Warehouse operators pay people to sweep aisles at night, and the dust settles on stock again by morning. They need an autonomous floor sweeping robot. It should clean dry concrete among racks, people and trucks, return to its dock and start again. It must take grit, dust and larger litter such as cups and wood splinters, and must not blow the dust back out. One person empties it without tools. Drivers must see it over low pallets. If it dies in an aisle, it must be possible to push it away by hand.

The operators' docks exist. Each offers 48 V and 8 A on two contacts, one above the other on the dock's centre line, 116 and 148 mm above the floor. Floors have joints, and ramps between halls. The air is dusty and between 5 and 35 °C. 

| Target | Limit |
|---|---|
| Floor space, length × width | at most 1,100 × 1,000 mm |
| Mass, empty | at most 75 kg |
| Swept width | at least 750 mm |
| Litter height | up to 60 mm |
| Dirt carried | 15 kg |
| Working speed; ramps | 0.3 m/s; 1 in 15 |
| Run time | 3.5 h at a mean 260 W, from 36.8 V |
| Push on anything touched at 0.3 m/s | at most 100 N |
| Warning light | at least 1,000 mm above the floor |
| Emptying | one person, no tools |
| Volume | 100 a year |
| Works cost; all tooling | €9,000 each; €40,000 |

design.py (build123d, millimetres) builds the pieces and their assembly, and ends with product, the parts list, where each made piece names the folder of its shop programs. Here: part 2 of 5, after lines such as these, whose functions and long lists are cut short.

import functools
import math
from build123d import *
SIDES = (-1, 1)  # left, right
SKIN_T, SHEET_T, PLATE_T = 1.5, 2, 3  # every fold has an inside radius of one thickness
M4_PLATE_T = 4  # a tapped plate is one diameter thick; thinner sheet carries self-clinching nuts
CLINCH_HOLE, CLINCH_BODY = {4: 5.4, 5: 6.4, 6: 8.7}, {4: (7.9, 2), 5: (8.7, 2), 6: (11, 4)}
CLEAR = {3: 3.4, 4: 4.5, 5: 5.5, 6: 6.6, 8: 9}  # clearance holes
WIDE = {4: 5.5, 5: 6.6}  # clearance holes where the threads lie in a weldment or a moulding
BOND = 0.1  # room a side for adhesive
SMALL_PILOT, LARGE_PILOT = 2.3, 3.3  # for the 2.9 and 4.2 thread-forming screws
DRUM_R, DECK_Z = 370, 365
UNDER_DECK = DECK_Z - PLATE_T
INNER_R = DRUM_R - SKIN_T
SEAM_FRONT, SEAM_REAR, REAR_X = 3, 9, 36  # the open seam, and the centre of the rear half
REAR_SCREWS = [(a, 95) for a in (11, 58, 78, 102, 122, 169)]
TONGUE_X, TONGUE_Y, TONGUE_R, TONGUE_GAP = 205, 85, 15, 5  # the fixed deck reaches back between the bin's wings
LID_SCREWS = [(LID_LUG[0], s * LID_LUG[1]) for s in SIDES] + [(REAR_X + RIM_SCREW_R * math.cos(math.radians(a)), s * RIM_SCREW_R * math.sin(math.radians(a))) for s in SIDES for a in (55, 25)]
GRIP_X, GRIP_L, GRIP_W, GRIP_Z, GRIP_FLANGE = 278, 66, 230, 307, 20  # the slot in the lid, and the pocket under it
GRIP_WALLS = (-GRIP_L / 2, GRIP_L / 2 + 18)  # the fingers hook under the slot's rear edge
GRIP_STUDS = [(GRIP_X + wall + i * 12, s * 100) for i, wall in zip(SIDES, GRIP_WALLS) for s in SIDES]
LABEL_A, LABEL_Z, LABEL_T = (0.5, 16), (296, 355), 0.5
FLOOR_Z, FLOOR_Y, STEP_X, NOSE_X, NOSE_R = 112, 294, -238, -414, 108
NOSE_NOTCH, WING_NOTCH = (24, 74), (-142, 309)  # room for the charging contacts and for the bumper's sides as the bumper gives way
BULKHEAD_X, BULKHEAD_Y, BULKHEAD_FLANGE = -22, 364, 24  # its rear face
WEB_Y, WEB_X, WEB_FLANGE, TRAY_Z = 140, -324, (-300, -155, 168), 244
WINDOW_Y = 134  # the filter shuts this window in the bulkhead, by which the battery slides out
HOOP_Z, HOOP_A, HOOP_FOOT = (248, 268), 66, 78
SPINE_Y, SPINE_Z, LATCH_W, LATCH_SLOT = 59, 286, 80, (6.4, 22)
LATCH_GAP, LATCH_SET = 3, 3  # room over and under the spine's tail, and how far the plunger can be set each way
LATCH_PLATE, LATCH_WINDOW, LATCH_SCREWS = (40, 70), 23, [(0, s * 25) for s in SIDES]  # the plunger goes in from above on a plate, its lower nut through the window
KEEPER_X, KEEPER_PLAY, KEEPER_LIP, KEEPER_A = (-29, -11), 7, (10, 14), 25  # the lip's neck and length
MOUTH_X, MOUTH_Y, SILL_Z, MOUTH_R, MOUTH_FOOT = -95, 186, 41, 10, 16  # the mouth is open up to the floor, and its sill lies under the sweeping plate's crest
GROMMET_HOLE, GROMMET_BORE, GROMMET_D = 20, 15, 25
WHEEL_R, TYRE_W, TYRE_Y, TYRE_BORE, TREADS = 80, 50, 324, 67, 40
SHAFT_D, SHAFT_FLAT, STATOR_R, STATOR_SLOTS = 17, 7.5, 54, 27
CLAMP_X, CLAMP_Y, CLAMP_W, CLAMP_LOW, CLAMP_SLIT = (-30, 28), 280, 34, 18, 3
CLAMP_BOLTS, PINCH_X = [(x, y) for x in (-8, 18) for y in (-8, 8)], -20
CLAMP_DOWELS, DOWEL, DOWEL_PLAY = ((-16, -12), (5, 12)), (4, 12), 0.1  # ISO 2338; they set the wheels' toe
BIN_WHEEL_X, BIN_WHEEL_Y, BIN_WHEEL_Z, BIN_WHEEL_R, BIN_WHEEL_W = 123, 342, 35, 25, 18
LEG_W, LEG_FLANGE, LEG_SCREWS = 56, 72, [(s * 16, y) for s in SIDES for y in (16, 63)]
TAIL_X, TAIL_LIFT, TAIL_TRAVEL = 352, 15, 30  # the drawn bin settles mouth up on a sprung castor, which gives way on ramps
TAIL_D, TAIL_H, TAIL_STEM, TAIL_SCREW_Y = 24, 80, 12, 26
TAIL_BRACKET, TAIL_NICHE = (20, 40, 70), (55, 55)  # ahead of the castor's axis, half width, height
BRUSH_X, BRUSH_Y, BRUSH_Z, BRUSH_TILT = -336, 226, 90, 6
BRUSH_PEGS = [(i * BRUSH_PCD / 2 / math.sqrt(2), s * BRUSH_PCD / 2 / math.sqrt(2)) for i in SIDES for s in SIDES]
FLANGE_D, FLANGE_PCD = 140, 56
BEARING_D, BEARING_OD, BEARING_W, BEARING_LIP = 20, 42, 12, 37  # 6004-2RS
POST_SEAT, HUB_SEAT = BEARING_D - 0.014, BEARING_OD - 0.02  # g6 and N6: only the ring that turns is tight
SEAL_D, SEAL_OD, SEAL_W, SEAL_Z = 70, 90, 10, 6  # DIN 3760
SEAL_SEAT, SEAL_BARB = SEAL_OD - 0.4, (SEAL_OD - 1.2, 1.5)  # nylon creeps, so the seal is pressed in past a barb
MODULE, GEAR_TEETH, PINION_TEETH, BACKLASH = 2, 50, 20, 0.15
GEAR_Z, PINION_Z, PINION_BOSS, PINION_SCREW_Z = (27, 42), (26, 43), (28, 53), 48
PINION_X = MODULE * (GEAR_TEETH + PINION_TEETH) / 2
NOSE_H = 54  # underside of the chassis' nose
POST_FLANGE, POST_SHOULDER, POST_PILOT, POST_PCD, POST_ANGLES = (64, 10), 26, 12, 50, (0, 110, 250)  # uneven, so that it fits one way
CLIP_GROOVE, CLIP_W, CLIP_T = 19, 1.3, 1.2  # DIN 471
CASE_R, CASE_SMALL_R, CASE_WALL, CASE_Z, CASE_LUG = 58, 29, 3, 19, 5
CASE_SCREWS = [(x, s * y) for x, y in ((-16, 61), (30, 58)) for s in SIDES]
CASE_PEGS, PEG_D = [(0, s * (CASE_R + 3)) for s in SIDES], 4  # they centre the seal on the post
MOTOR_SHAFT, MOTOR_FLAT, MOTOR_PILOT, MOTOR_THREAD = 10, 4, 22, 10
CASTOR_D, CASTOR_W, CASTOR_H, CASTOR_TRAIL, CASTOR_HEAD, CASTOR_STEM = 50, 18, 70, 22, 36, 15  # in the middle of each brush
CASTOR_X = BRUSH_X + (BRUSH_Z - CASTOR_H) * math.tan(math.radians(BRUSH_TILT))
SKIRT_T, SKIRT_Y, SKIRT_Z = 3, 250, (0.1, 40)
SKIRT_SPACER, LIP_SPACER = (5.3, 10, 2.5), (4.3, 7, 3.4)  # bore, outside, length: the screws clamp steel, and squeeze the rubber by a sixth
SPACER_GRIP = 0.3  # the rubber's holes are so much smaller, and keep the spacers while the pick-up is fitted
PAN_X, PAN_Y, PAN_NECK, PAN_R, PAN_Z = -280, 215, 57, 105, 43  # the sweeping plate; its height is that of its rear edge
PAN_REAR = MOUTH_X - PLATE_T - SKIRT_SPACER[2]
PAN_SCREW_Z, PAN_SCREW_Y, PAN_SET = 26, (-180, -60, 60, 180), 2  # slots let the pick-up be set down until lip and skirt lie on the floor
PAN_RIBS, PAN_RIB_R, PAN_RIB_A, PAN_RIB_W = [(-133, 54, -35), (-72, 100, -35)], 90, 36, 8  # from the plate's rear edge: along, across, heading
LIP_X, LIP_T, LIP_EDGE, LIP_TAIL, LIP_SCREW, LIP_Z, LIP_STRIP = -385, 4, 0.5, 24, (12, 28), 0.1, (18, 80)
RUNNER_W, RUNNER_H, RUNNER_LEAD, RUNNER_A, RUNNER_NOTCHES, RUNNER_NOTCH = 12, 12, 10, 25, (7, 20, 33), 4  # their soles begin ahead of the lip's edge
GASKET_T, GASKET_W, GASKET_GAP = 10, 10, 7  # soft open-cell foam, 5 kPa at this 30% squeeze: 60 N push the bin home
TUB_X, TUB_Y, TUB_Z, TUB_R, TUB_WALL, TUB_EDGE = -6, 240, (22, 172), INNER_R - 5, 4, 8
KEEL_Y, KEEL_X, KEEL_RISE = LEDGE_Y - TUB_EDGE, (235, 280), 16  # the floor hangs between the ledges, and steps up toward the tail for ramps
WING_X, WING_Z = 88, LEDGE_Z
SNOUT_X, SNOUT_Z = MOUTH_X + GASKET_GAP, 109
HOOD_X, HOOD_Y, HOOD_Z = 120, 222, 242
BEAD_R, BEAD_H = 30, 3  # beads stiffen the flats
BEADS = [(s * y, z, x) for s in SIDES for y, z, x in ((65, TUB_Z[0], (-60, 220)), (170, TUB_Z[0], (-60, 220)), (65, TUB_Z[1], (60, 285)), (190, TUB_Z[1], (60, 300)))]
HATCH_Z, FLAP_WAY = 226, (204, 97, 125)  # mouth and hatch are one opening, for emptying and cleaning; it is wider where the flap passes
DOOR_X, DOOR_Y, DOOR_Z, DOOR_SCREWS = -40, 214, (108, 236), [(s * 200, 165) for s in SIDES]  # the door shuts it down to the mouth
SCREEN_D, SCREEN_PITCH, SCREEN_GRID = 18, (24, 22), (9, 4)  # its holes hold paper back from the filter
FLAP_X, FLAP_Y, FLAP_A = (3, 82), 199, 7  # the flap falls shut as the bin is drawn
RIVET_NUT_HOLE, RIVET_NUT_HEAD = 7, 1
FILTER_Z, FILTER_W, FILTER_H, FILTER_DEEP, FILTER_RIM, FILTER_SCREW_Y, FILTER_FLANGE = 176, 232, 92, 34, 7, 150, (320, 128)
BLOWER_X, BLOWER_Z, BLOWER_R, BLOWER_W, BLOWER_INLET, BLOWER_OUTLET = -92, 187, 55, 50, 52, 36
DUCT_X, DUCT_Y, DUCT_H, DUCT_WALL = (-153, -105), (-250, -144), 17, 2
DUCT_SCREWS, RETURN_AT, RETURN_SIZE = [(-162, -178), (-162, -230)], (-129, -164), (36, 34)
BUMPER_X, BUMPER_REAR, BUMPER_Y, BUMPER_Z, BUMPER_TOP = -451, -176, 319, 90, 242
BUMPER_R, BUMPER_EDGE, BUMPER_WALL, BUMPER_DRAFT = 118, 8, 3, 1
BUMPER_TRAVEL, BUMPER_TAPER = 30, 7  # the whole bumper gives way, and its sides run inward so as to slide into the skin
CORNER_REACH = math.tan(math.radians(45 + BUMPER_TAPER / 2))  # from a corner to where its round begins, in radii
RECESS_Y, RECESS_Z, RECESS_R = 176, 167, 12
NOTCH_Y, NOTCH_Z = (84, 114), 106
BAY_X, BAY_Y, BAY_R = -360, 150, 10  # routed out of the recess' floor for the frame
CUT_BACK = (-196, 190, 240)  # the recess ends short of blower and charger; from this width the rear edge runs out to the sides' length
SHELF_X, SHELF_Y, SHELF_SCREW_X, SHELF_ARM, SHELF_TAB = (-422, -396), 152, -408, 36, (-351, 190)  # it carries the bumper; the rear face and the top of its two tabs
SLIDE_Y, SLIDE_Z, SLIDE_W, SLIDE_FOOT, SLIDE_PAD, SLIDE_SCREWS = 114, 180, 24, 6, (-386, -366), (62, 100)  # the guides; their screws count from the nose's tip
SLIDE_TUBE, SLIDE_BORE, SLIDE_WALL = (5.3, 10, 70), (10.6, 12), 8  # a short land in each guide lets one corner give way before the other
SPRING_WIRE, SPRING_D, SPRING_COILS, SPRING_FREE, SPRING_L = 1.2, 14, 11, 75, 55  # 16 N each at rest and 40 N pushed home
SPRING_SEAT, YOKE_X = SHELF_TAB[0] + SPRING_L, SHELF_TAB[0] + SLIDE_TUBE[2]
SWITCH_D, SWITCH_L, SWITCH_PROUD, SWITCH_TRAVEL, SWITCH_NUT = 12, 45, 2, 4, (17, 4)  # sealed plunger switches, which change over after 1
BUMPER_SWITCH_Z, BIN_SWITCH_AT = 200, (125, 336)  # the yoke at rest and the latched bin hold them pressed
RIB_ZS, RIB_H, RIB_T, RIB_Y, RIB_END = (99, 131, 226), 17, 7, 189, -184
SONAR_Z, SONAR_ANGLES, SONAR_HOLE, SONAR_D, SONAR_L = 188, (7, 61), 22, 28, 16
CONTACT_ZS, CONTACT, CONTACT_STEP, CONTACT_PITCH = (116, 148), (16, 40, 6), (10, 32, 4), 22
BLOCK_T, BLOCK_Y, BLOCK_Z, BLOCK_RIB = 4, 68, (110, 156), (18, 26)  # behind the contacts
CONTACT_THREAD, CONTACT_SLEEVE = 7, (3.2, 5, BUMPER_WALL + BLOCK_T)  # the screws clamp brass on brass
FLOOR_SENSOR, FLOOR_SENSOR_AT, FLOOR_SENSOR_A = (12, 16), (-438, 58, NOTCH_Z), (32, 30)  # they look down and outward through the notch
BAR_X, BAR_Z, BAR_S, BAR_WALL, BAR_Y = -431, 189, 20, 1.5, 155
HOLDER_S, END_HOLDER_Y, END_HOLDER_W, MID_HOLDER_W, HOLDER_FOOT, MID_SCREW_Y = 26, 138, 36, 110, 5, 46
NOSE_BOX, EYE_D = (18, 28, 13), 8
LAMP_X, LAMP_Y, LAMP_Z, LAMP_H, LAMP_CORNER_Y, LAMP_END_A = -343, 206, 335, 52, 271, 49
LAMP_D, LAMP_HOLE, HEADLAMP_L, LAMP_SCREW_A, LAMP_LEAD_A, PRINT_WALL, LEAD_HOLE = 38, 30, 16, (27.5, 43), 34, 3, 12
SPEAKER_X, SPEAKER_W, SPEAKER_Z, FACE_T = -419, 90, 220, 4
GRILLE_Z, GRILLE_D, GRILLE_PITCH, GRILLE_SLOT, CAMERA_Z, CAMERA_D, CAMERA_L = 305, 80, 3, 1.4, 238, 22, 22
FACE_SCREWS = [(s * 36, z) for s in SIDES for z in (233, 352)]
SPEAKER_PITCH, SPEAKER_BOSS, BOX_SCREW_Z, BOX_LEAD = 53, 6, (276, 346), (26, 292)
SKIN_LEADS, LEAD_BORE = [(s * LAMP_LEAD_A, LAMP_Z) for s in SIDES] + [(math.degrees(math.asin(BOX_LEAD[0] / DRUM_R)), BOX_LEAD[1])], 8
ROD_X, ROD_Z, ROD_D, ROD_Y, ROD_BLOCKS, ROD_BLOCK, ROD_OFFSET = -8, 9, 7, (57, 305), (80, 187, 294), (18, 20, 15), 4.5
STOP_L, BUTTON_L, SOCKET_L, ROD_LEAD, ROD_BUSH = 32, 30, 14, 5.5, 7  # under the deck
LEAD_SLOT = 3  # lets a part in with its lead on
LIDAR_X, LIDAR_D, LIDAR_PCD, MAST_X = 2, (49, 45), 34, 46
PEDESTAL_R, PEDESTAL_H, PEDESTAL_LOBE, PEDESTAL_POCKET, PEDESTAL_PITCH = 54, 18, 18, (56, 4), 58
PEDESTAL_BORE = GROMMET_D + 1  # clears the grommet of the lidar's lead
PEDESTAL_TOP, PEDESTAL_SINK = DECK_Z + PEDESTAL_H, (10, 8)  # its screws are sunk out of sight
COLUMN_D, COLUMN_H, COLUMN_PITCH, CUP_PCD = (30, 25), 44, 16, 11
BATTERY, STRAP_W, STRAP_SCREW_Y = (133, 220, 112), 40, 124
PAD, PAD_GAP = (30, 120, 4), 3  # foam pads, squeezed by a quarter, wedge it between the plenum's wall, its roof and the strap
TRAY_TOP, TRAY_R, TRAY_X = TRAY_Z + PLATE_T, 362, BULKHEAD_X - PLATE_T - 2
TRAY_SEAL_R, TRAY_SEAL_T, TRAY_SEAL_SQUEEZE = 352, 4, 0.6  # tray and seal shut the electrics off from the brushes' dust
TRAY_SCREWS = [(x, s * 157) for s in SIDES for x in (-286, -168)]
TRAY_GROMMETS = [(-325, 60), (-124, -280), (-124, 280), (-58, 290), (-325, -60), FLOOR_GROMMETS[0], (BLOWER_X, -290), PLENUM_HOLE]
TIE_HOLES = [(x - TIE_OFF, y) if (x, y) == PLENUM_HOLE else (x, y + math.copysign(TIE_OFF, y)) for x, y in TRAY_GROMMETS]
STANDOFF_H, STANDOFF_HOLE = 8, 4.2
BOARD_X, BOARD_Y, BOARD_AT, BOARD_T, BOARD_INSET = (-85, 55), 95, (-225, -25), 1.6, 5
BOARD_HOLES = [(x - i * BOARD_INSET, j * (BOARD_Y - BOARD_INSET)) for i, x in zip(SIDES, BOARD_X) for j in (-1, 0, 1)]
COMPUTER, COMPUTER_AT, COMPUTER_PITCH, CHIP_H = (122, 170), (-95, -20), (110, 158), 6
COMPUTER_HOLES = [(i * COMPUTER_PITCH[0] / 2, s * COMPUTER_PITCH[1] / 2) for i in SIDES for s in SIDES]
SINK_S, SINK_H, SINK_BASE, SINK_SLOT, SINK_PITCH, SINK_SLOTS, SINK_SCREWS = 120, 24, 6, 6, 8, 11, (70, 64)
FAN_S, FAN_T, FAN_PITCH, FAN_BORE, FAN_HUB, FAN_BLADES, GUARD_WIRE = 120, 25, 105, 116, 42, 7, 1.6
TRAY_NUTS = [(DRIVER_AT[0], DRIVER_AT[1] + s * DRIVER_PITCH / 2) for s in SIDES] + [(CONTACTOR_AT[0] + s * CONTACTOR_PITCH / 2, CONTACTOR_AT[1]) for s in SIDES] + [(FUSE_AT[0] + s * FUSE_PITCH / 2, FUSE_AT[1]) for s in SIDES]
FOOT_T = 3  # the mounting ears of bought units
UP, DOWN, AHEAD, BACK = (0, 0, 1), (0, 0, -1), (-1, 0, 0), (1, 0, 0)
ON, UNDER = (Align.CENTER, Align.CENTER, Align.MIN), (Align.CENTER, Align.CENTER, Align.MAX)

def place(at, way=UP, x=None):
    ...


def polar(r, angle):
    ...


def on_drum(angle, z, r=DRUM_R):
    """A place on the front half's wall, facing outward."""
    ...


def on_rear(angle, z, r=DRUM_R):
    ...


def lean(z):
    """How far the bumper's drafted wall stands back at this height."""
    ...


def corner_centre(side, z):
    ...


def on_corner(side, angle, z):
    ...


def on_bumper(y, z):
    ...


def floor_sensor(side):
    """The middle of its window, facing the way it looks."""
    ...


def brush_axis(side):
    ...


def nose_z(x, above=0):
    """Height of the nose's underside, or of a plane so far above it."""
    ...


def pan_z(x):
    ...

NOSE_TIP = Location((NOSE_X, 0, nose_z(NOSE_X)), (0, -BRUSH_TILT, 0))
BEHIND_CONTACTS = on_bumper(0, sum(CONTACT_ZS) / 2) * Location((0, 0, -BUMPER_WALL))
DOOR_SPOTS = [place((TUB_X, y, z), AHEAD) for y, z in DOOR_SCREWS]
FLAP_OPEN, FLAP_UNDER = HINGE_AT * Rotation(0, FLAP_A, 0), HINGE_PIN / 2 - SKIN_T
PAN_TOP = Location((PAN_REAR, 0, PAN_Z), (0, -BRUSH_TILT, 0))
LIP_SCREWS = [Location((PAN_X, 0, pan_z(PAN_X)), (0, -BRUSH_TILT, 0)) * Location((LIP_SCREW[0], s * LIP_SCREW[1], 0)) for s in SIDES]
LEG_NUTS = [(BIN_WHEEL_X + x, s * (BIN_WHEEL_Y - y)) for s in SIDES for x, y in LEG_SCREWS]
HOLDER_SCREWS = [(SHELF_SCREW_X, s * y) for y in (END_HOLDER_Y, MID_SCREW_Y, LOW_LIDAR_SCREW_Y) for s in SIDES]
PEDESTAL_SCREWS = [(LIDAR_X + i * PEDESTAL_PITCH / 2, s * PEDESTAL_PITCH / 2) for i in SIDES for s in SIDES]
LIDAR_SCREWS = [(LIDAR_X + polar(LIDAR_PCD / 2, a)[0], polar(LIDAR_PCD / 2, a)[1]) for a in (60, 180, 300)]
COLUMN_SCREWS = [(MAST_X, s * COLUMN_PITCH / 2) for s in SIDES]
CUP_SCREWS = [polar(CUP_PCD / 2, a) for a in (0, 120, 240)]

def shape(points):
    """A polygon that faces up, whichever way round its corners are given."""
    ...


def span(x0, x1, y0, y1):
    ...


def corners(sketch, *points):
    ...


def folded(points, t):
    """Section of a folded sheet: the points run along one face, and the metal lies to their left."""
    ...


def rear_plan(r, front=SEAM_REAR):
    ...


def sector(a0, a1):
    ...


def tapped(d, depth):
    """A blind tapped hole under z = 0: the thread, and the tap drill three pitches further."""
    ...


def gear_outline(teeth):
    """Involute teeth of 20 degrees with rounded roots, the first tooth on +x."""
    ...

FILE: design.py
def make_tail_bracket():
    """Welded into the rear skin; the origin is the tail castor's axis on the underside."""
    ahead, half, high = TAIL_BRACKET
    rear = REAR_X + math.sqrt(INNER_R ** 2 - half ** 2) - TAIL_X
    with BuildPart() as bracket:
        with BuildSketch(Plane.YZ.offset(-ahead)):
            add(folded([(-half, high), (-half, 0), (half, 0), (half, high)], PLATE_T))
        extrude(amount=ahead + rear)
        with BuildSketch(Plane.XZ):
            add(shape([(-ahead, 16), (rear - 12, high), (-ahead, high)]))
        extrude(amount=half, both=True, mode=Mode.SUBTRACT)
        Hole(TAIL_D / 2 + 0.3, PLATE_T)
        with GridLocations(0, 2 * TAIL_SCREW_Y, 1, 2):
            Hole(CLINCH_HOLE[5] / 2, PLATE_T)
    return bracket.part


def make_lid():
    with BuildPart() as lid:
        with BuildSketch():
            add(rear_plan(DRUM_R))
            RectangleRounded(2 * (TONGUE_X + TONGUE_GAP), 2 * (TONGUE_Y + TONGUE_GAP), TONGUE_R + TONGUE_GAP, mode=Mode.SUBTRACT)
            with Locations((GRIP_X, 0)):
                RectangleRounded(GRIP_L, GRIP_W, 5, mode=Mode.SUBTRACT)
            with Locations(*LID_SCREWS):
                Circle(WIDE[4] / 2, mode=Mode.SUBTRACT)
            with Locations(*GRIP_STUDS):
                Circle(4 / 2, mode=Mode.SUBTRACT)
        extrude(amount=PLATE_T)
    return lid.part


def make_grip_pocket():
    (front, rear), deep = GRIP_WALLS, UNDER_DECK - GRIP_Z
    with BuildPart() as pocket:
        with BuildSketch(Plane.XZ):
            add(folded([(rear + GRIP_FLANGE, deep), (rear, deep), (rear, 0), (front, 0), (front, deep), (front - GRIP_FLANGE, deep)], SHEET_T))
        extrude(amount=GRIP_W / 2 + 5, both=True)
        with BuildSketch():
            SlotCenterToCenter(2 * LATCH_SET, LATCH_WINDOW)
            with Locations(*LATCH_SCREWS):
                Circle(CLINCH_HOLE[4] / 2)
        extrude(amount=-SHEET_T, mode=Mode.SUBTRACT)
        with Locations(*[(x - GRIP_X, y, deep) for x, y in GRIP_STUDS]):
            Hole(CLEAR[4] / 2, SHEET_T)
    return pocket.part


def make_latch_plate():
    """Its slots let the latch be set to the gaskets' squeeze while the bin is home."""
    with BuildPart() as plate:
        with BuildSketch():
            RectangleRounded(*LATCH_PLATE, 5)
            Circle(12.2 / 2, mode=Mode.SUBTRACT)
            with Locations(*LATCH_SCREWS):
                SlotCenterToCenter(2 * LATCH_SET, CLEAR[4], mode=Mode.SUBTRACT)
        extrude(amount=SHEET_T)
    return plate.part


def make_latch_keeper():
    """Hangs under the grip pocket and reaches round the spine's tail, so that a bump can't lift the latch out; its lip leads the tail in."""
    half, floor = LATCH_W / 2 + KEEPER_PLAY, SPINE_Z - PLATE_T - LATCH_GAP - GRIP_Z
    knee, (along, drop) = KEEPER_X[0] - KEEPER_LIP[0], polar(KEEPER_LIP[1], KEEPER_A)
    with BuildPart() as keeper:
        with BuildSketch(Plane.YZ.offset(KEEPER_X[0])):
            add(folded([(half, -SHEET_T), (half, floor), (-half, floor), (-half, -SHEET_T)], SHEET_T))
        extrude(amount=KEEPER_X[1] - KEEPER_X[0])
        with BuildSketch(Plane.XZ):
            add(folded([(KEEPER_X[1], floor), (knee, floor), (knee - along, floor - drop)], SHEET_T))
        extrude(amount=LATCH_W / 2 - 10, both=True)
    return keeper.part


def make_rating_plate():
    with BuildPart() as label:
        with BuildSketch(Plane.XZ):
            add(span(DRUM_R, DRUM_R + LABEL_T, *LABEL_Z))
        revolve(axis=Axis.Z, revolution_arc=LABEL_A[1] - LABEL_A[0])
    return label.part


# The bin


@functools.cache
def tub_body():
    tail = REAR_X + TUB_R + 1
    with BuildPart() as body:
        with BuildSketch(Plane.XZ):  # the keel
            add(shape([(SNOUT_X, TUB_Z[0]), (KEEL_X[0], TUB_Z[0]), (KEEL_X[1], TUB_Z[0] + KEEL_RISE), (tail, TUB_Z[0] + KEEL_RISE), (tail, WING_Z), (SNOUT_X, WING_Z)]))
        extrude(amount=KEEL_Y, both=True)
        with BuildSketch(Plane.XZ):  # the well with its snout, whose shoulders ride on the ledges
            add(shape([(SNOUT_X, WING_Z), (tail, WING_Z), (tail, TUB_Z[1]), (TUB_X, TUB_Z[1]), (TUB_X, SNOUT_Z), (SNOUT_X, SNOUT_Z)]))
        extrude(amount=TUB_Y, both=True)
        with BuildSketch(Plane.XY.offset(WING_Z)):  # the wings behind the drive wheels
            add(span(WING_X, tail, -TUB_R, TUB_R))
        extrude(amount=TUB_Z[1] - WING_Z)
        with BuildSketch(Plane.XY.offset(TUB_Z[1])):  # the hood behind the filter
            add(span(TUB_X, HOOD_X, -HOOD_Y, HOOD_Y))
        extrude(amount=HOOD_Z - TUB_Z[1])
        with Locations((REAR_X, 0)):
            Cylinder(TUB_R, DECK_Z, align=ON, rotation=(0, 0, 180), mode=Mode.INTERSECT)
        with BuildSketch():  # the tail castor's niche
            add(span(TAIL_X - TAIL_NICHE[0], tail, -TAIL_NICHE[1], TAIL_NICHE[1]))
        extrude(amount=DECK_Z, mode=Mode.SUBTRACT)
        fillet(body.edges(), TUB_EDGE)
    return body.part


def beaded_tub(inset=0):
    """The tub as a solid, so far inside its outer face."""
    with BuildPart() as body:
        add(offset(tub_body(), -inset, mode=Mode.PRIVATE) if inset else tub_body())
        for y, z, (x0, x1) in BEADS:
            middle = z + math.copysign(BEAD_R - BEAD_H, WING_Z - z)
            with BuildSketch(Plane.XY.offset(middle)):
                with Locations(((x0 + x1) / 2, y)):
                    SlotOverall(x1 - x0 - 2 * inset, 2 * (BEAD_R - inset))
                add(span(x0, x1, y, y + BEAD_R), mode=Mode.INTERSECT)
            revolve(axis=Axis((0, y, middle), BACK))
    return body.part


def make_bin_tub():
    half, low, high = FLAP_WAY
    with BuildPart() as tub:
        add(beaded_tub())
        add(beaded_tub(TUB_WALL), mode=Mode.SUBTRACT)
        with BuildSketch(Plane.YZ.offset(SNOUT_X)):
            with Locations((0, (SILL_Z + HATCH_Z) / 2)):
                RectangleRounded(2 * MOUTH_Y, HATCH_Z - SILL_Z, MOUTH_R)
            with Locations((0, (low + high) / 2)):
                RectangleRounded(2 * half, high - low, MOUTH_R)
        extrude(amount=TUB_X + 2 * TUB_WALL - SNOUT_X, mode=Mode.SUBTRACT)
        with Locations(*[on_rear(a, z, TUB_R) for a, z in REAR_SCREWS], *[Location((x, y, WING_Z)) for x, y in LEG_NUTS], *DOOR_SPOTS):
            Hole(RIVET_NUT_HOLE / 2, 2 * TUB_WALL)
    return tub.part


def make_bin_door():
    """Comes off with two thumb screws, and takes the flap with it."""
    low, high = DOOR_Z
    with BuildPart() as door:
        with BuildSketch(Plane.XZ):
            add(folded([(DOOR_X, low), (TUB_X, low), (TUB_X, high)], SHEET_T))
        extrude(amount=FLAP_WAY[0] - 2, both=True)
        with BuildSketch(Plane.YZ.offset(TUB_X)):
            add(span(-DOOR_Y, DOOR_Y, SNOUT_Z + TUB_EDGE + 1, high))
        extrude(amount=-SHEET_T)
        fillet(door.edges().filter_by(Axis.X).filter_by(lambda e: abs(e.center().Y) > DOOR_Y - 1), 5)
        with BuildSketch(Plane.YZ.offset(TUB_X)):
            with Locations((0, FILTER_Z)):
                with GridLocations(*SCREEN_PITCH, *SCREEN_GRID):
                    Circle(SCREEN_D / 2)
            with Locations(*DOOR_SCREWS):  # these clear the rivet nuts' heads
                Circle(12 / 2)
        extrude(amount=-SHEET_T, mode=Mode.SUBTRACT)
    return door.part


def make_bin_flap():
    """About its hinge's pin."""
    with BuildPart() as flap:
        with BuildSketch(Plane.XY.offset(FLAP_UNDER)) as plan:
            add(span(*FLAP_X, -FLAP_Y, FLAP_Y))
            fillet(plan.vertices(), 4)
        extrude(amount=SKIN_T)
    return flap.part


def make_wheel_leg():
    """Carries a bin wheel; the origin is the axle's middle on the outer face."""
    top = WING_Z - RIVET_NUT_HEAD - BIN_WHEEL_Z
    with BuildPart() as leg:
        with BuildSketch(Plane.YZ):
            add(folded([(LEG_FLANGE, top), (0, top), (0, top - 3 * PLATE_T)], PLATE_T))
        extrude(amount=LEG_W / 2, both=True)
        with BuildSketch(Plane.XZ) as cheek:
            add(shape([(-LEG_W / 2, top - 3 * PLATE_T), (-LEG_W / 2, top - 20), (-12, -13), (12, -13), (LEG_W / 2, top - 20), (LEG_W / 2, top - 3 * PLATE_T)]))
            fillet(cheek.vertices().group_by(Axis.Y)[0], 8)
            Circle(8.2 / 2, mode=Mode.SUBTRACT)
        extrude(amount=-PLATE_T)
        with Locations(*[(x, y, top) for x, y in LEG_SCREWS]):
            Hole(CLEAR[5] / 2, PLATE_T)
    return leg.part


def gasket(w, h, r):
    """Drawn free, and so into the bin that squeezes it."""
    with BuildPart() as ring:
        with BuildSketch():
            RectangleRounded(w + 2 * GASKET_W, h + 2 * GASKET_W, r + GASKET_W)
            RectangleRounded(w, h, r, mode=Mode.SUBTRACT)
        extrude(amount=GASKET_T)
    return ring.part


def make_mouth_gasket():
    """A U, whose ends meet the floor at y = 0."""
    with BuildPart() as u:
        add(gasket(2 * MOUTH_Y, 2 * (FLOOR_Z - SILL_Z), MOUTH_R))
        split(bisect_by=Plane.XZ)
    return u.part


def make_filter_gasket():
    return gasket(FILTER_W - 8, FILTER_H - 4, 6)


# The bumper


@functools.cache
def bumper_body(inset=0, low=BUMPER_Z, rear=BUMPER_REAR):
    """The bumper as a solid, so far inside its outer face."""
    top, floor = BUMPER_TOP - inset, RECESS_Z - inset
    with BuildPart() as body:
        for z in (low, top):
            with BuildSketch(Plane.XY.offset(z)) as plan:
                (x, y), r = corner_centre(1, z), BUMPER_R - inset
                front, wide = x - r, y + r * CORNER_REACH
                narrow = wide - (rear - front) * math.tan(math.radians(BUMPER_TAPER))
                add(shape([(front, -wide), (rear, -narrow), (rear, narrow), (front, wide)]))
                fillet(plan.vertices().group_by(Axis.X)[0], r)
        loft(ruled=True)
        with BuildSketch(Plane.YZ.offset(rear)) as recess:
            y, flare = RECESS_Y + inset, lean(BUMPER_Z + 100)
            add(shape([(-y, floor), (y, floor), (y + flare, floor + 100), (-y - flare, floor + 100)]))
            fillet(recess.vertices().group_by(Axis.Y)[0], RECESS_R + inset)
        extrude(amount=BUMPER_X - rear - 1, mode=Mode.SUBTRACT)
        boxes = [(e, e.bounding_box()) for e in body.edges()]
        fillet([e for e, b in boxes if b.min.X < rear - 1 and (b.min.Z > top - 0.1 or b.min.Z > floor - 0.1 and b.max.X < BUMPER_X + 20)], BUMPER_EDGE - inset)
    return body.part


def make_bumper():
    with BuildPart() as bumper:
        add(bumper_body())
        add(bumper_body(BUMPER_WALL, BUMPER_Z - 10, BUMPER_REAR + 10), mode=Mode.SUBTRACT)
        with BuildSketch(Plane.YZ.offset(BUMPER_X - 1)) as notch:  # lets large litter through to the brushes
            add(shape([(-NOTCH_Y[1], BUMPER_Z), (NOTCH_Y[1], BUMPER_Z), (NOTCH_Y[0], NOTCH_Z), (-NOTCH_Y[0], NOTCH_Z)]))
            fillet(notch.vertices().group_by(Axis.Y)[-1], 6)
        extrude(amount=10, mode=Mode.SUBTRACT)
        with BuildSketch(Plane.XY.offset(RECESS_Z)) as bay:
            add(span(BAY_X, BUMPER_REAR, -BAY_Y, BAY_Y))
            fillet(bay.vertices().group_by(Axis.X)[0], BAY_R)
            with Locations(*HOLDER_SCREWS):
                Circle(WIDE[4] / 2)
        extrude(amount=-2 * BUMPER_WALL, mode=Mode.SUBTRACT)
        with BuildSketch(Plane.XY.offset(BUMPER_TOP)):
            x, inner, outer = CUT_BACK
            add(shape([(x, -inner), (BUMPER_REAR, -outer), (BUMPER_REAR, outer), (x, inner)]))
        extrude(amount=BUMPER_Z - BUMPER_TOP, mode=Mode.SUBTRACT)
        with Locations(*[on_corner(s, a, SONAR_Z) for s in SIDES for a in SONAR_ANGLES]):
            Hole(SONAR_HOLE / 2, 8)
        with Locations(*[on_bumper(s * CONTACT_PITCH / 2, z) for s in SIDES for z in CONTACT_ZS]):
            Hole(CONTACT_SLEEVE[1] / 2 + 0.1, 8)
    return bumper.part


def make_bumper_rib():
    """Lies round the left corner, whose centre is the origin; turned over, it fits the right one."""
    corner, run = (-BUMPER_R, -BUMPER_R * CORNER_REACH), RIB_END - BUMPER_X
    end = (corner[0] + run, corner[1] + run * math.tan(math.radians(BUMPER_TAPER)))
    start = (-BUMPER_R, BUMPER_Y - BUMPER_R - RIB_Y)
    with BuildPart() as rib:
        with BuildLine() as path:
            FilletPolyline(start, corner, end, radius=BUMPER_R)
        with BuildSketch(Plane.XZ.offset(-start[1])) as section:
            add(span(-BUMPER_R - RIB_T, -BUMPER_R, -RIB_H / 2, RIB_H / 2))
            fillet(section.vertices().group_by(Axis.X)[0], RIB_T - 1)
        sweep(path=path.line)
        tips = rib.faces().sort_by(Axis.Y)[-1].edges() + rib.faces().sort_by(Axis.X)[-1].edges()
        fillet([e for e in tips if e.length < RIB_H - 1], 3)
    return rib.part


def make_bumper_shelf():
    """Slides on the guides' pads; the springs press on its tabs."""
    under, (tab, high) = RECESS_Z - BUMPER_WALL - M4_PLATE_T, SHELF_TAB
    with BuildPart() as shelf:
        with BuildSketch(Plane.XY.offset(under)):
            add(span(*SHELF_X, -SHELF_Y, SHELF_Y))
        extrude(amount=M4_PLATE_T)
        for s in SIDES:
            with BuildSketch(Plane.XZ.offset(s * SLIDE_Y)):
                add(folded([(SHELF_X[1], under), (tab, under), (tab, high)], M4_PLATE_T))
            extrude(amount=SHELF_ARM / 2, both=True)
        with Locations(*[place((tab, s * SLIDE_Y, SLIDE_Z), BACK) for s in SIDES]):
            Hole(CLEAR[5] / 2, M4_PLATE_T)
        with Locations(*[(x, y, under) for x, y in HOLDER_SCREWS]):
            Hole(4 / 2, M4_PLATE_T)
    return shelf.part


def make_bumper_guide():
    """Stands on the nose: a pad under the shelf, and a post that guides a tube, seats its spring, stops the yoke and holds a switch."""
    (front, rear), pad, back = SLIDE_PAD, RECESS_Z - BUMPER_WALL - M4_PLATE_T, SPRING_SEAT + SLIDE_WALL
    nose = lambda x, above=0: (x, nose_z(x, PLATE_T + above))
    boss, top = SLIDE_Z + SLIDE_WALL, BUMPER_SWITCH_Z + SWITCH_D
    with BuildPart() as guide:
        with BuildSketch(Plane.XZ):
            add(shape([nose(front), nose(YOKE_X), (YOKE_X, boss), (back, boss), (back, top), (SPRING_SEAT, top), (SPRING_SEAT, SLIDE_Z - SPRING_D), nose(SPRING_SEAT - SLIDE_WALL, SLIDE_FOOT),
                       nose(rear, SLIDE_FOOT), (rear, pad), (front + 2, pad), (front, pad - 1)]))
        extrude(amount=SLIDE_W / 2, both=True)
        with Locations(place((YOKE_X, 0, SLIDE_Z), BACK)):
            CounterBoreHole(SLIDE_BORE[0] / 2, SLIDE_BORE[1] / 2, YOKE_X - SPRING_SEAT - SLIDE_WALL / 2, YOKE_X - SPRING_SEAT)
        with Locations(place((back, 0, BUMPER_SWITCH_Z), BACK)):
            Hole(SWITCH_D / 2 + 0.2, SLIDE_WALL)
        with Locations(*[NOSE_TIP * Location((x, 0, PLATE_T)) for x in SLIDE_SCREWS]):
            Hole(CLEAR[5] / 2, SLIDE_FOOT)
    return guide.part


def make_bumper_yoke():
    """Ties the two tubes together; at rest its ears press the switches."""
    half = SLIDE_W / 2
    with BuildPart() as yoke:
        with BuildSketch(Plane.YZ) as plate:
            add(span(-SLIDE_Y - half, SLIDE_Y + half, SLIDE_Z - half, BUMPER_SWITCH_Z + SWITCH_D / 2))
            add(span(half - SLIDE_Y, SLIDE_Y - half, SLIDE_Z + SLIDE_WALL, TRAY_Z), mode=Mode.SUBTRACT)
            fillet(plate.vertices(), 4)
            with Locations(*[(s * SLIDE_Y, SLIDE_Z) for s in SIDES]):
                Circle(CLINCH_HOLE[5] / 2, mode=Mode.SUBTRACT)
        extrude(amount=PLATE_T)
    return yoke.part


def make_bumper_spring():
    return make_ring(SPRING_D - 2 * SPRING_WIRE, SPRING_D, SPRING_L)


def make_contact():
    """A charging strip; its back lies on x = 0, and the screws go in at z = 0."""
    low = -(CONTACT[2] + CONTACT_STEP[2]) / 2
    with BuildPart() as contact:
        for (deep, wide, high), z in ((CONTACT, low), (CONTACT_STEP, low + CONTACT[2])):
            with BuildSketch(Plane.XY.offset(z)) as plan:
                add(span(-deep, 0, -wide / 2, wide / 2))
                fillet(plan.vertices().group_by(Axis.X)[0], 4)
            extrude(amount=high)
        with Locations(*[place((0, s * CONTACT_PITCH / 2, 0), BACK) for s in SIDES]):
            add(tapped(3, CONTACT_THREAD), mode=Mode.SUBTRACT)
    return contact.part

def make_contact_block():
    """Its ribs stop the bumper on the steel nose, and its ends hold the floor sensors."""
    wall, middle = Plane(BEHIND_CONTACTS), sum(CONTACT_ZS) / 2
    back, stop = BUMPER_X + BUMPER_WALL + BLOCK_T, NOSE_X + NOSE_NOTCH[0]
    (d, length), (x, y, z) = FLOOR_SENSOR, FLOOR_SENSOR_AT
    with BuildPart() as block:
        with BuildSketch(wall):
            with Locations((0, middle - sum(BLOCK_Z) / 2)):
                RectangleRounded(2 * BLOCK_Y, BLOCK_Z[1] - BLOCK_Z[0], 4)
            with GridLocations(CONTACT_PITCH, CONTACT_ZS[1] - CONTACT_ZS[0], 2, 2):
                Circle(CONTACT_SLEEVE[1] / 2 + 0.1, mode=Mode.SUBTRACT)
        extrude(amount=-BLOCK_T)
        with BuildSketch(wall.offset(-BLOCK_T)):  # a fence between plus and minus
            Rectangle(2 * BLOCK_RIB[1], PRINT_WALL)
        extrude(amount=-8)
        for s in SIDES:
            with BuildSketch(Plane.XZ.offset(s * sum(BLOCK_RIB) / 2)):
                add(shape([(back, BLOCK_Z[0] + 1), (stop - BUMPER_TRAVEL + 2, nose_z(stop) - 4), (stop - BUMPER_TRAVEL + 2, nose_z(stop) + 6), (back, BLOCK_Z[1] - 1)]))
            extrude(amount=(BLOCK_RIB[1] - BLOCK_RIB[0]) / 2, both=True)
            with BuildSketch(Plane.XZ.offset(-s * (y - 2))):
                add(shape([(back, BLOCK_Z[0] + 1), (x + 2, z + 4), (x + 8, z + 12), (back, BLOCK_Z[0] + 22)]))
            extrude(amount=2 * PRINT_WALL, both=True)
            with Locations(floor_sensor(s)):
                Cylinder(d / 2 + PRINT_WALL, length - 2, align=UNDER)
                Hole(d / 2 + BOND, length)
        split(bisect_by=Plane(Location((-BUMPER_TRAVEL, 0, 0)) * NOSE_TIP * place((NOSE_NOTCH[0], 0, 0), AHEAD)))
    return block.part


def make_sensor_bar():
    with BuildPart() as bar:
        with BuildSketch(Plane.XZ):
            RectangleRounded(BAR_S, BAR_S, 2)
            RectangleRounded(BAR_S - 2 * BAR_WALL, BAR_S - 2 * BAR_WALL, 0.5, mode=Mode.SUBTRACT)
        extrude(amount=BAR_Y, both=True)
    return bar.part


def holder(width, screws):
    """A collar on the sensor bar, whose axis is the origin, with a foot at each screw."""
    floor, screw_x = RECESS_Z - BAR_Z, SHELF_SCREW_X - BAR_X
    with BuildPart() as block:
        with BuildSketch(Plane.XZ):
            RectangleRounded(HOLDER_S, HOLDER_S, 4)
        extrude(amount=width / 2, both=True)
        for y, wide in screws:
            with BuildSketch(Plane.XZ.offset(-y)):
                add(shape([(-4, floor), (screw_x + 8, floor), (screw_x + 8, floor + HOLDER_FOOT), (HOLDER_S / 2 + 3, floor + HOLDER_FOOT), (HOLDER_S / 2 + 3, HOLDER_S / 2), (-4, HOLDER_S / 2)]))
            extrude(amount=wide / 2, both=True)
            with Locations((screw_x, y, floor)):
                Hole(CLEAR[4] / 2, HOLDER_FOOT)
        with BuildSketch(Plane.XZ):
            RectangleRounded(BAR_S + 2 * BOND, BAR_S + 2 * BOND, 2)
        extrude(amount=width / 2, both=True, mode=Mode.SUBTRACT)
    return block.part


def make_end_holder():
    return holder(END_HOLDER_W, [(0, END_HOLDER_W)])


def make_middle_holder():
    with BuildPart() as block:
        add(holder(MID_HOLDER_W, [(s * MID_SCREW_Y, MID_HOLDER_W - 2 * MID_SCREW_Y) for s in SIDES]))
        with BuildSketch(Plane.XY) as nose:  # holds the docking eye
            add(span(-HOLDER_S / 2 - NOSE_BOX[0], -HOLDER_S / 2, -NOSE_BOX[1] / 2, NOSE_BOX[1] / 2))
            chamfer(nose.vertices().group_by(Axis.X)[0], 5)
        extrude(amount=NOSE_BOX[2] / 2, both=True)
        with Locations(place((-HOLDER_S / 2 - NOSE_BOX[0], 0, 0), AHEAD)):
            Hole(EYE_D / 2 + BOND, NOSE_BOX[0])
        with BuildSketch():  # the eye goes in with its lead hanging through this slot
            add(span(-HOLDER_S / 2 - NOSE_BOX[0], -HOLDER_S / 2 - 1, -LEAD_SLOT / 2, LEAD_SLOT / 2))
        extrude(amount=-NOSE_BOX[2] / 2, mode=Mode.SUBTRACT)
    return block.part


# Lamps, speaker and antenna blocks


def make_lamp_housing():
    """The left one, about its middle height; turned over, it is the right one."""
    end = polar(DRUM_R, 180 + LAMP_END_A)
    with BuildPart() as housing:
        for inset, mode in ((0, Mode.ADD), (PRINT_WALL, Mode.SUBTRACT)):
            with BuildSketch():
                add(shape([(LAMP_X + inset, 0), (LAMP_X + inset, inset - LAMP_CORNER_Y), (end[0], end[1] + inset), (0, 0)]))
            extrude(amount=LAMP_H / 2 - inset, both=True, mode=mode)
        for a in LAMP_SCREW_A:  # bosses
            with Locations(on_drum(-a, 0, DRUM_R - 1)):
                Box(LAMP_H - PRINT_WALL, 9, 13, align=ON)
        Cylinder(DRUM_R, LAMP_H, mode=Mode.SUBTRACT)
        with Locations(*[on_drum(-a, 0) for a in LAMP_SCREW_A]):
            Hole(LARGE_PILOT / 2, 12.5)
        with Locations(place((LAMP_X, -LAMP_Y, 0), AHEAD)):
            Hole(LAMP_HOLE / 2 + BOND, PRINT_WALL)
            Hole(LAMP_D / 2 + 0.2, 1)
        fillet(housing.edges().filter_by(Axis.Z).filter_by(lambda e: e.center().X < LAMP_X + 0.1 and e.center().Y < 1 - LAMP_CORNER_Y), 1.5)
    return housing.part


def make_speaker_box():
    front, middle, high = SPEAKER_X + FACE_T, (SPEAKER_Z + DECK_Z) / 2, DECK_Z - SPEAKER_Z
    with BuildPart() as box:
        for inset, mode in ((0, Mode.ADD), (PRINT_WALL, Mode.SUBTRACT)):
            with BuildSketch(Plane.XY.offset(middle)):
                add(span(front, 0, inset - SPEAKER_W / 2, SPEAKER_W / 2 - inset))
                Circle(DRUM_R + inset, mode=Mode.SUBTRACT)
            extrude(amount=high / 2 - inset, both=True, mode=mode)
        with BuildSketch(Plane.YZ.offset(front)):  # corner bosses
            for y, z in FACE_SCREWS:
                add(span(y - math.copysign(4, y), math.copysign(SPEAKER_W / 2, y), z + math.copysign(4, middle - z), middle + math.copysign(high / 2, z - middle)))
        extrude(amount=14)
        with Locations(*[place((front, y, z), AHEAD) for y, z in FACE_SCREWS]):
            Hole(SMALL_PILOT / 2, 10)
        with Locations(*[on_drum(0, z, DRUM_R + 1) for z in BOX_SCREW_Z]):
            Cylinder(5, 12, align=ON)
        with Locations(*[on_drum(0, z) for z in BOX_SCREW_Z]):
            Hole(LARGE_PILOT / 2, 13)
        with Locations(on_drum(*SKIN_LEADS[-1])):
            Hole(LEAD_HOLE / 2 + 2.5, 5)
    return box.part


def make_speaker_face():
    """Built on its outer face, which looks along +z; y is the height above the floor."""
    rows = int(GRILLE_D / 2 / GRILLE_PITCH) - 1
    with BuildPart() as face:
        with BuildSketch():
            add(span(-SPEAKER_W / 2, SPEAKER_W / 2, SPEAKER_Z, DECK_Z))
        extrude(amount=-FACE_T)
        chamfer(face.edges().group_by(Axis.Z)[-1], 0.8)
        with Locations((0, GRILLE_Z)):
            Hole(GRILLE_D / 2, 1)
        with BuildSketch():
            for k in range(-rows, rows + 1):
                with Locations((0, GRILLE_Z + k * GRILLE_PITCH)):
                    Rectangle(2 * math.sqrt((GRILLE_D / 2 - 1.5) ** 2 - (k * GRILLE_PITCH) ** 2), GRILLE_SLOT)
            with Locations((0, GRILLE_Z)):
                with GridLocations(SPEAKER_PITCH, SPEAKER_PITCH, 2, 2):
                    Circle(4, mode=Mode.SUBTRACT)
        extrude(amount=-FACE_T, mode=Mode.SUBTRACT)
        with Locations((0, GRILLE_Z, -FACE_T)):  # bosses for the loudspeaker
            with GridLocations(SPEAKER_PITCH, SPEAKER_PITCH, 2, 2):
                Cylinder(3.5, SPEAKER_BOSS, align=UNDER)
                with Locations((0, 0, -SPEAKER_BOSS)):
                    Hole(SMALL_PILOT / 2, SPEAKER_BOSS + 1)
        with Locations((0, CAMERA_Z)):
            Hole(CAMERA_D / 2 + BOND, FACE_T)
        with Locations(*FACE_SCREWS):
            CounterBoreHole(CLEAR[3] / 2, 3.2, 2, FACE_T)
    return face.part


def make_rod_block():
    with BuildPart() as block:
        Box(*ROD_BLOCK, align=ON)
        fillet(block.edges().filter_by(Axis.Z), 4)
        fillet(block.edges().group_by(Axis.Z)[-1], 1.5)
        with Locations(place((ROD_OFFSET / 2, 0, ROD_Z), (0, 1, 0))):
            Hole(ROD_D / 2 + BOND, ROD_BLOCK[1])
        with Locations((-ROD_OFFSET, 0)):
            Hole(SMALL_PILOT / 2, 11)
        with Locations((ROD_OFFSET / 2, ROD_LEAD)):  # a bush clocks the block, and lines the deck's hole for the antenna's lead
            Cylinder(ROD_BUSH / 2 - 0.3, PLATE_T, align=UNDER)
            Hole(4 / 2, ROD_Z)
        with BuildSketch(Plane.XY.offset(ROD_Z)):  # the block slides onto the rod and over its lead
            add(span((ROD_OFFSET - LEAD_SLOT) / 2, (ROD_OFFSET + LEAD_SLOT) / 2, ROD_LEAD, ROD_BLOCK[1] / 2))
        extrude(amount=-ROD_Z - PLATE_T, mode=Mode.SUBTRACT)
    return block.part


# Wheel clamps and brush drives


def make_wheel_clamp():
    """A slit block round the hub motor's shaft, which runs along y through the origin."""
    top = FLOOR_Z - WHEEL_R
    with BuildPart() as clamp:
        with BuildSketch(Plane.XZ):
            add(span(*CLAMP_X, -CLAMP_LOW, top))
            Circle(SHAFT_D / 2, mode=Mode.SUBTRACT)
        extrude(amount=CLAMP_W / 2, both=True)
        chamfer(clamp.edges().filter_by(GeomType.CIRCLE), 0.5)
        with BuildSketch(Plane.XZ):
            add(span(CLAMP_X[0], 0, -CLAMP_SLIT / 2, CLAMP_SLIT / 2))
        extrude(amount=CLAMP_W / 2, both=True, mode=Mode.SUBTRACT)
        with Locations(*[(x, y, top) for x, y in CLAMP_BOLTS]):
            add(tapped(6, 15), mode=Mode.SUBTRACT)
        with Locations(*[(x, y, top) for x, y in CLAMP_DOWELS]):
            Hole(DOWEL[0] / 2, DOWEL[1] - PLATE_T + 1)
        with Locations((PINCH_X, 0, -CLAMP_LOW)):
            Hole(CLEAR[8] / 2, CLAMP_LOW)
        with Locations(place((PINCH_X, 0, 0), DOWN)):
            add(tapped(8, 20), mode=Mode.SUBTRACT)
        with Locations(place((CLAMP_X[1], 0, 0), BACK)):
            Hole(6 / 2, CLAMP_X[1])
    return clamp.part


def make_brush_post():
    """The fixed axle of a brush; its foot is level, for the castor."""
    seat, under = PLATE_T + 2 * BEARING_W, NOSE_H - POST_FLANGE[1]
    foot = brush_axis(1).inverse() * Location((CASTOR_X, BRUSH_Y, CASTOR_H))
    r = POST_SEAT / 2
    with BuildPart() as post:
        with BuildSketch(Plane.XZ):
            add(shape([(0, foot.position.Z - 2), (r - 0.2, foot.position.Z - 2), (r - 0.2, -3), (r, -2), (r, PLATE_T - CLIP_W), (CLIP_GROOVE / 2, PLATE_T - CLIP_W), (CLIP_GROOVE / 2, PLATE_T), (r, PLATE_T), (r, seat),
                       (POST_SHOULDER / 2, seat), (POST_SHOULDER / 2, under), (POST_FLANGE[0] / 2, under), (POST_FLANGE[0] / 2, NOSE_H), (POST_PILOT / 2, NOSE_H),
                       (POST_PILOT / 2, NOSE_H + 2), (POST_PILOT / 2 - 0.5, NOSE_H + 2.5), (0, NOSE_H + 2.5)]))
        revolve(axis=Axis.Z)
        split(bisect_by=Plane(foot))
        with Locations(foot * Rotation(180, 0, 0)):
            add(tapped(8, CASTOR_STEM + 2), mode=Mode.SUBTRACT)
        with Locations(*[(*polar(POST_PCD / 2, a), NOSE_H) for a in POST_ANGLES]):
            Hole(6 / 2, POST_FLANGE[1])
    return post.part


def make_gear_hub():
    seat = PLATE_T + 2 * BEARING_W
    with BuildPart() as hub:
        with BuildSketch(Plane.XY.offset(GEAR_Z[0])):
            add(gear_outline(GEAR_TEETH))
        extrude(amount=GEAR_Z[1] - GEAR_Z[0])
        with BuildSketch(Plane.XZ):  # the seal's land, with its lead-in
            add(shape([(0, PLATE_T), (SEAL_D / 2 - 1, PLATE_T), (SEAL_D / 2, PLATE_T + 2.5), (SEAL_D / 2, GEAR_Z[0]), (0, GEAR_Z[0])]))
        revolve(axis=Axis.Z)
        fillet(hub.edges().filter_by(GeomType.CIRCLE).filter_by(lambda e: e.radius == SEAL_D / 2).sort_by(Axis.Z)[-1], 1)
        with BuildSketch(Plane.XZ):
            add(shape([(0, PLATE_T), (HUB_SEAT / 2 + 0.5, PLATE_T), (HUB_SEAT / 2, PLATE_T + 0.5), (HUB_SEAT / 2, seat), (BEARING_LIP / 2, seat), (BEARING_LIP / 2, GEAR_Z[1]), (0, GEAR_Z[1])]))
        revolve(axis=Axis.Z, mode=Mode.SUBTRACT)
        with Locations(place((0, 0, PLATE_T), DOWN, BACK)):
            with PolarLocations(FLANGE_PCD / 2, 4, 45):
                add(tapped(5, 11), mode=Mode.SUBTRACT)
    return hub.part


def make_pinion():
    with BuildPart() as pinion:
        with BuildSketch(Plane.XY.offset(PINION_Z[0])):
            add(gear_outline(PINION_TEETH))
        extrude(amount=PINION_Z[1] - PINION_Z[0])
        with Locations((0, 0, PINION_Z[1])):
            Cylinder(PINION_BOSS[0] / 2, PINION_BOSS[1] - PINION_Z[1], align=ON)
        fillet(pinion.edges().filter_by(GeomType.CIRCLE).filter_by(lambda e: e.radius == PINION_BOSS[0] / 2).sort_by(Axis.Z)[0], 1)
        with Locations((0, 0, PINION_BOSS[1])):
            CounterSinkHole(MOTOR_SHAFT / 2, MOTOR_SHAFT / 2 + 0.5, counter_sink_angle=90)
        with Locations(place((0, PINION_BOSS[0] / 2, PINION_SCREW_Z), (0, 1, 0))):
            Hole(5 / 2, PINION_BOSS[0] / 2)
    return pinion.part


def case_plan(inset):
    slope = math.degrees(math.acos((CASE_R - CASE_SMALL_R) / PINION_X))
    a, b = polar(CASE_R - inset, slope), polar(CASE_SMALL_R - inset, slope)
    with BuildSketch() as plan:
        Circle(CASE_R - inset)
        with Locations((PINION_X, 0)):
            Circle(CASE_SMALL_R - inset)
        add(shape([a, (PINION_X + b[0], b[1]), (PINION_X + b[0], -b[1]), (a[0], -a[1])]))
    return plan.sketch


def make_gear_case():
    """Keeps the grease in; its neck holds the seal and guards it against wound string."""
    mouth, seat, barb = SEAL_Z - SEAL_BARB[1], SEAL_SEAT / 2, SEAL_BARB[0] / 2
    with BuildPart() as case:
        with BuildSketch(Plane.XY.offset(CASE_Z)):
            add(case_plan(0))
        extrude(amount=NOSE_H - CASE_Z)
        with Locations((0, 0, mouth)):
            Cylinder(SEAL_OD / 2 + 4, CASE_Z - mouth, align=ON)
        with BuildSketch(Plane.XY.offset(NOSE_H)):
            for x, y in CASE_SCREWS:
                SlotCenterPoint((0.9 * x, 0.9 * y), (x, y), 11)
            with Locations(*CASE_PEGS):
                Circle(PEG_D + 1)
        extrude(amount=-CASE_LUG)
        with Locations(*[(x, y, NOSE_H) for x, y in CASE_PEGS]):
            Cylinder(PEG_D / 2, PLATE_T, align=ON)
        chamfer(case.edges().group_by(Axis.Z)[-1], 0.6)
        with BuildSketch(Plane.XY.offset(NOSE_H)):
            add(case_plan(CASE_WALL))
        extrude(amount=CASE_Z + CASE_WALL - NOSE_H, mode=Mode.SUBTRACT)
        with BuildSketch(Plane.XZ):
            add(shape([(0, mouth), (seat + 0.5, mouth), (barb, SEAL_Z - 0.4), (barb, SEAL_Z), (seat, SEAL_Z), (seat, SEAL_Z + SEAL_W), (SEAL_D / 2 + 5, SEAL_Z + SEAL_W),
                       (SEAL_D / 2 + 5, CASE_Z + CASE_WALL), (0, CASE_Z + CASE_WALL)]))
        revolve(axis=Axis.Z, mode=Mode.SUBTRACT)
        with Locations(*[(x, y, NOSE_H) for x, y in CASE_SCREWS]):
            Hole(CLEAR[4] / 2, CASE_LUG)
    return case.part


def make_brush_flange():
    with BuildPart() as flange:
        with BuildSketch():
            Circle(FLANGE_D / 2)
            Circle(BEARING_LIP / 2, mode=Mode.SUBTRACT)
            with PolarLocations(FLANGE_PCD / 2, 4, 45):
                Circle(CLEAR[5] / 2, mode=Mode.SUBTRACT)
            with Locations(*BRUSH_PEGS):
                Circle(CLINCH_HOLE[6] / 2, mode=Mode.SUBTRACT)
        extrude(amount=PLATE_T)
    return flange.part


# The pick-up and the air's way back


def make_sweeping_plate():
    reach = (PAN_X - PAN_REAR) / math.cos(math.radians(BRUSH_TILT))
    with BuildPart() as plate:
        with BuildSketch(Plane.XZ):
            add(folded([(PAN_REAR, MOUTH_FOOT), (PAN_REAR, PAN_Z), (PAN_X, pan_z(PAN_X))], SHEET_T))
        extrude(amount=PAN_Y, both=True)
        with BuildSketch(Plane(PAN_TOP)) as bays:  # it narrows between the brushes
            for s in SIDES:
                add(span(reach - 1, reach + PAN_R + 15, s * PAN_NECK, s * (PAN_Y + 1)))
                fillet(corners(bays, (reach + PAN_R + 15, s * PAN_NECK)), PAN_R)
        extrude(amount=-SHEET_T, mode=Mode.SUBTRACT)
        with Locations(*LIP_SCREWS):
            Hole(CLINCH_HOLE[4] / 2, SHEET_T)
        with Locations(*[place((PAN_REAR, y, PAN_SCREW_Z), BACK) for y in PAN_SCREW_Y]):
            Hole(CLINCH_HOLE[5] / 2, SHEET_T)
    return plate.part


def make_plate_rib():
    """Strips the dirt from the passing bristles; it starts at the origin, heading along +x."""
    with BuildPart() as rib:
        with BuildSketch():
            SlotArc(Edge.make_circle(PAN_RIB_R, Plane((0, PAN_RIB_R)), -90, PAN_RIB_A - 90), PAN_RIB_W)
        extrude(amount=PLATE_T / 2, both=True)
    return rib.part


def lip_line():
    """The lip's upper face from its edge on the floor to the end of its tail under the plate."""
    return [(LIP_X, LIP_Z + LIP_EDGE), (PAN_X, pan_z(PAN_X)), (PAN_X + SHEET_T * math.sin(math.radians(BRUSH_TILT)), pan_z(PAN_X) - SHEET_T), (PAN_X + LIP_TAIL, pan_z(PAN_X + LIP_TAIL) - SHEET_T)]


def runner_nose():
    """The front of a runner's sole, and the tip of its nose."""
    sole, rise = LIP_X - RUNNER_LEAD, RUNNER_H - 1
    return (sole, LIP_Z), (sole - rise / math.tan(math.radians(RUNNER_A)), LIP_Z + rise)


def make_lip():
    """A straight feather edge between two runners, which climb a floor joint and lift the edge over it."""
    edge, crest, seat, tail = lip_line()
    sole, tip = runner_nose()
    with BuildPart() as lip:
        with BuildSketch(Plane.XZ):
            add(shape([(LIP_X, LIP_Z), edge, crest, seat, tail, (tail[0], tail[1] - LIP_T), (seat[0] - 6, seat[1] - LIP_T - 0.6), (LIP_X + 3 * LIP_T, LIP_Z)]))
        extrude(amount=PAN_NECK - RUNNER_W, both=True)
        for s in SIDES:  # the notches let the runners bend up
            with BuildSketch(Plane.XZ.offset(s * (PAN_NECK - RUNNER_W / 2))):
                add(shape([sole, tip, (tip[0], RUNNER_H), (LIP_X + RUNNER_NOTCHES[-1] + 2 * RUNNER_NOTCH, RUNNER_H), crest, seat, tail, (tail[0], RUNNER_H + 2), (LIP_X + 60, LIP_Z)]))
                for x in RUNNER_NOTCHES:
                    x += LIP_X
                    add(shape([(x - RUNNER_NOTCH, RUNNER_H), (x, RUNNER_H - RUNNER_NOTCH), (x + RUNNER_NOTCH, RUNNER_H)]), mode=Mode.SUBTRACT)
            extrude(amount=RUNNER_W / 2, both=True)
        with Locations(*LIP_SCREWS):
            Hole((LIP_SPACER[1] - SPACER_GRIP) / 2, 10)
    return lip.part


def make_lip_strip():
    with BuildPart() as strip:
        with BuildSketch():
            RectangleRounded(*LIP_STRIP, 4)
            with GridLocations(0, 2 * LIP_SCREW[1], 1, 2):
                Circle(CLEAR[4] / 2, mode=Mode.SUBTRACT)
        extrude(amount=-SHEET_T)
    return strip.part


def make_skirt():
    with BuildPart() as skirt:
        with BuildSketch(Plane.YZ):
            add(span(-SKIRT_Y, SKIRT_Y, *SKIRT_Z))
            with Locations(*[(y, PAN_SCREW_Z) for y in PAN_SCREW_Y]):
                Circle((SKIRT_SPACER[1] - SPACER_GRIP) / 2, mode=Mode.SUBTRACT)
        extrude(amount=SKIRT_T)
    return skirt.part


def make_return_duct():
    """Open below. A quarter of the blower's air goes back through the air guide into the bin; the rest leaves by the slots."""
    inlet = (BLOWER_X - BLOWER_R + BLOWER_OUTLET / 2, -WEB_Y - PLATE_T - FOOT_T - BLOWER_W / 2)
    with BuildPart() as duct:
        with BuildSketch():
            add(span(*DUCT_X, *DUCT_Y))
        extrude(amount=DUCT_H)
        fillet(duct.edges().filter_by(Axis.Z), 4)
        offset(amount=-DUCT_WALL, openings=duct.faces().sort_by(Axis.Z)[0])
        with BuildSketch():
            for x, y in DUCT_SCREWS:
                add(span(x - 6, DUCT_X[0], y - 7, y + 7))
            with Locations(*DUCT_SCREWS):
                Circle(CLEAR[4] / 2, mode=Mode.SUBTRACT)
        extrude(amount=FOOT_T)
        with BuildSketch(Plane.XY.offset(DUCT_H)):
            with Locations(inlet):
                Rectangle(BLOWER_OUTLET - 2 * DUCT_WALL, BLOWER_W - 2 * DUCT_WALL)
            with Locations((inlet[0], DUCT_Y[0] + 27)):
                with GridLocations(0, 9, 1, 5):
                    SlotOverall(BLOWER_OUTLET, 6)
        extrude(amount=-DUCT_WALL, mode=Mode.SUBTRACT)
    return duct.part


# Carriers of the electrics


def make_battery_strap():
    half, high, foot = BATTERY[1] / 2 + SHEET_T, BATTERY[0] + 2 * PAD_GAP, WINDOW_Y - 1
    with BuildPart() as strap:
        with BuildSketch(Plane.YZ):
            add(folded([(-foot, 0), (-half, 0), (-half, high), (half, high), (half, 0), (foot, 0)], SHEET_T))
        extrude(amount=STRAP_W / 2, both=True)
        with Locations(*[(0, s * STRAP_SCREW_Y) for s in SIDES]):
            Hole(CLEAR[5] / 2, SHEET_T)
    return strap.part


def make_battery_pad():
    with BuildPart() as pad:
        Box(*PAD, align=ON)
    return pad.part


def make_tray():
    with BuildPart() as tray:
        with BuildSketch() as plan:
            Circle(TRAY_R)
            add(span(-DRUM_R, TRAY_X, -DRUM_R, DRUM_R), mode=Mode.INTERSECT)
            fillet(plan.vertices(), 8)
            standoffs = [(at[0] + x, at[1] + y) for at, holes in ((BOARD_AT, BOARD_HOLES), (COMPUTER_AT, COMPUTER_HOLES)) for x, y in holes]
            for d, spots in ((WIDE[5], TRAY_SCREWS), (GROMMET_HOLE, TRAY_GROMMETS), (6, TIE_HOLES), (STANDOFF_HOLE, standoffs), (CLINCH_HOLE[4], TRAY_NUTS)):
                with Locations(*spots):
                    Circle(d / 2, mode=Mode.SUBTRACT)
        extrude(amount=PLATE_T)
    return tray.part


def make_tray_seal():
    """Drawn free, and so into hoop, skin and bulkhead."""
    rear = BULKHEAD_X - PLATE_T + TRAY_SEAL_SQUEEZE
    with BuildPart() as seal:
        with BuildSketch():
            Circle(INNER_R + TRAY_SEAL_SQUEEZE)
            add(sector(-HOOP_A, HOOP_A), mode=Mode.SUBTRACT)
            Circle(INNER_R - PLATE_T + TRAY_SEAL_SQUEEZE)
            add(span(rear, DRUM_R, -DRUM_R, DRUM_R), mode=Mode.SUBTRACT)
            with BuildSketch(mode=Mode.PRIVATE) as room:
                Circle(TRAY_SEAL_R)
                add(span(-DRUM_R, TRAY_X - 6, -DRUM_R, DRUM_R), mode=Mode.INTERSECT)
            add(room.sketch, mode=Mode.SUBTRACT)
        extrude(amount=TRAY_SEAL_T)
    return seal.part


def make_power_board():
    with BuildPart() as board:
        with BuildSketch():
            add(span(*BOARD_X, -BOARD_Y, BOARD_Y))
            with Locations(*BOARD_HOLES):
                Circle(3.2 / 2, mode=Mode.SUBTRACT)
        extrude(amount=BOARD_T)
    return board.part


def make_heat_sink():
    with BuildPart() as sink:
        Box(SINK_S, SINK_S, SINK_H, align=ON)
        with BuildSketch(Plane.XY.offset(SINK_H)):
            with GridLocations(0, SINK_PITCH, 1, SINK_SLOTS):
                Rectangle(SINK_S, SINK_SLOT)
        extrude(amount=SINK_BASE - SINK_H, mode=Mode.SUBTRACT)
        with GridLocations(*SINK_SCREWS, 2, 2):
            Hole(CLEAR[3] / 2, SINK_BASE)
        with Locations((0, 0, SINK_H)):
            with GridLocations(FAN_PITCH, FAN_PITCH, 2, 2):
                add(tapped(4, 12), mode=Mode.SUBTRACT)
    return sink.part


# Lidar mount and mast


def make_pedestal():
    """About the lidar's axis; the lobe carries the mast."""
    shifted = lambda spots, z: [(x - LIDAR_X, y, z) for x, y in spots]
    with BuildPart() as pedestal:
        with BuildSketch() as plan:
            Circle(PEDESTAL_R)
            with Locations((MAST_X - LIDAR_X, 0)):
                Circle(PEDESTAL_LOBE)
            fillet(plan.vertices().filter_by(lambda v: abs(v.Y) > 1), 10)
        extrude(amount=PEDESTAL_H)
        chamfer(pedestal.edges().group_by(Axis.Z)[-1], 1)
        with Locations((0, 0, PEDESTAL_H)):
            CounterBoreHole(PEDESTAL_BORE / 2, PEDESTAL_POCKET[0] / 2, PEDESTAL_POCKET[1])
        with Locations(*shifted(LIDAR_SCREWS, 0)):
            Hole(CLEAR[3] / 2)
        with Locations(*shifted(COLUMN_SCREWS, 0)):
            Hole(CLEAR[6] / 2)
        with Locations(*shifted(PEDESTAL_SCREWS, PEDESTAL_H)):
            CounterBoreHole(CLEAR[5] / 2, PEDESTAL_SINK[0] / 2, PEDESTAL_SINK[1])
    return pedestal.part


def make_mast_column():
    with BuildPart() as column:
        Cone(COLUMN_D[0] / 2, COLUMN_D[1] / 2, COLUMN_H, align=ON)
        with Locations(*[place((0, y, 0), DOWN) for x, y in COLUMN_SCREWS]):
            add(tapped(6, 16), mode=Mode.SUBTRACT)
        with Locations(*[(x, y, COLUMN_H) for x, y in CUP_SCREWS]):
            add(tapped(4, 15), mode=Mode.SUBTRACT)
    return column.part
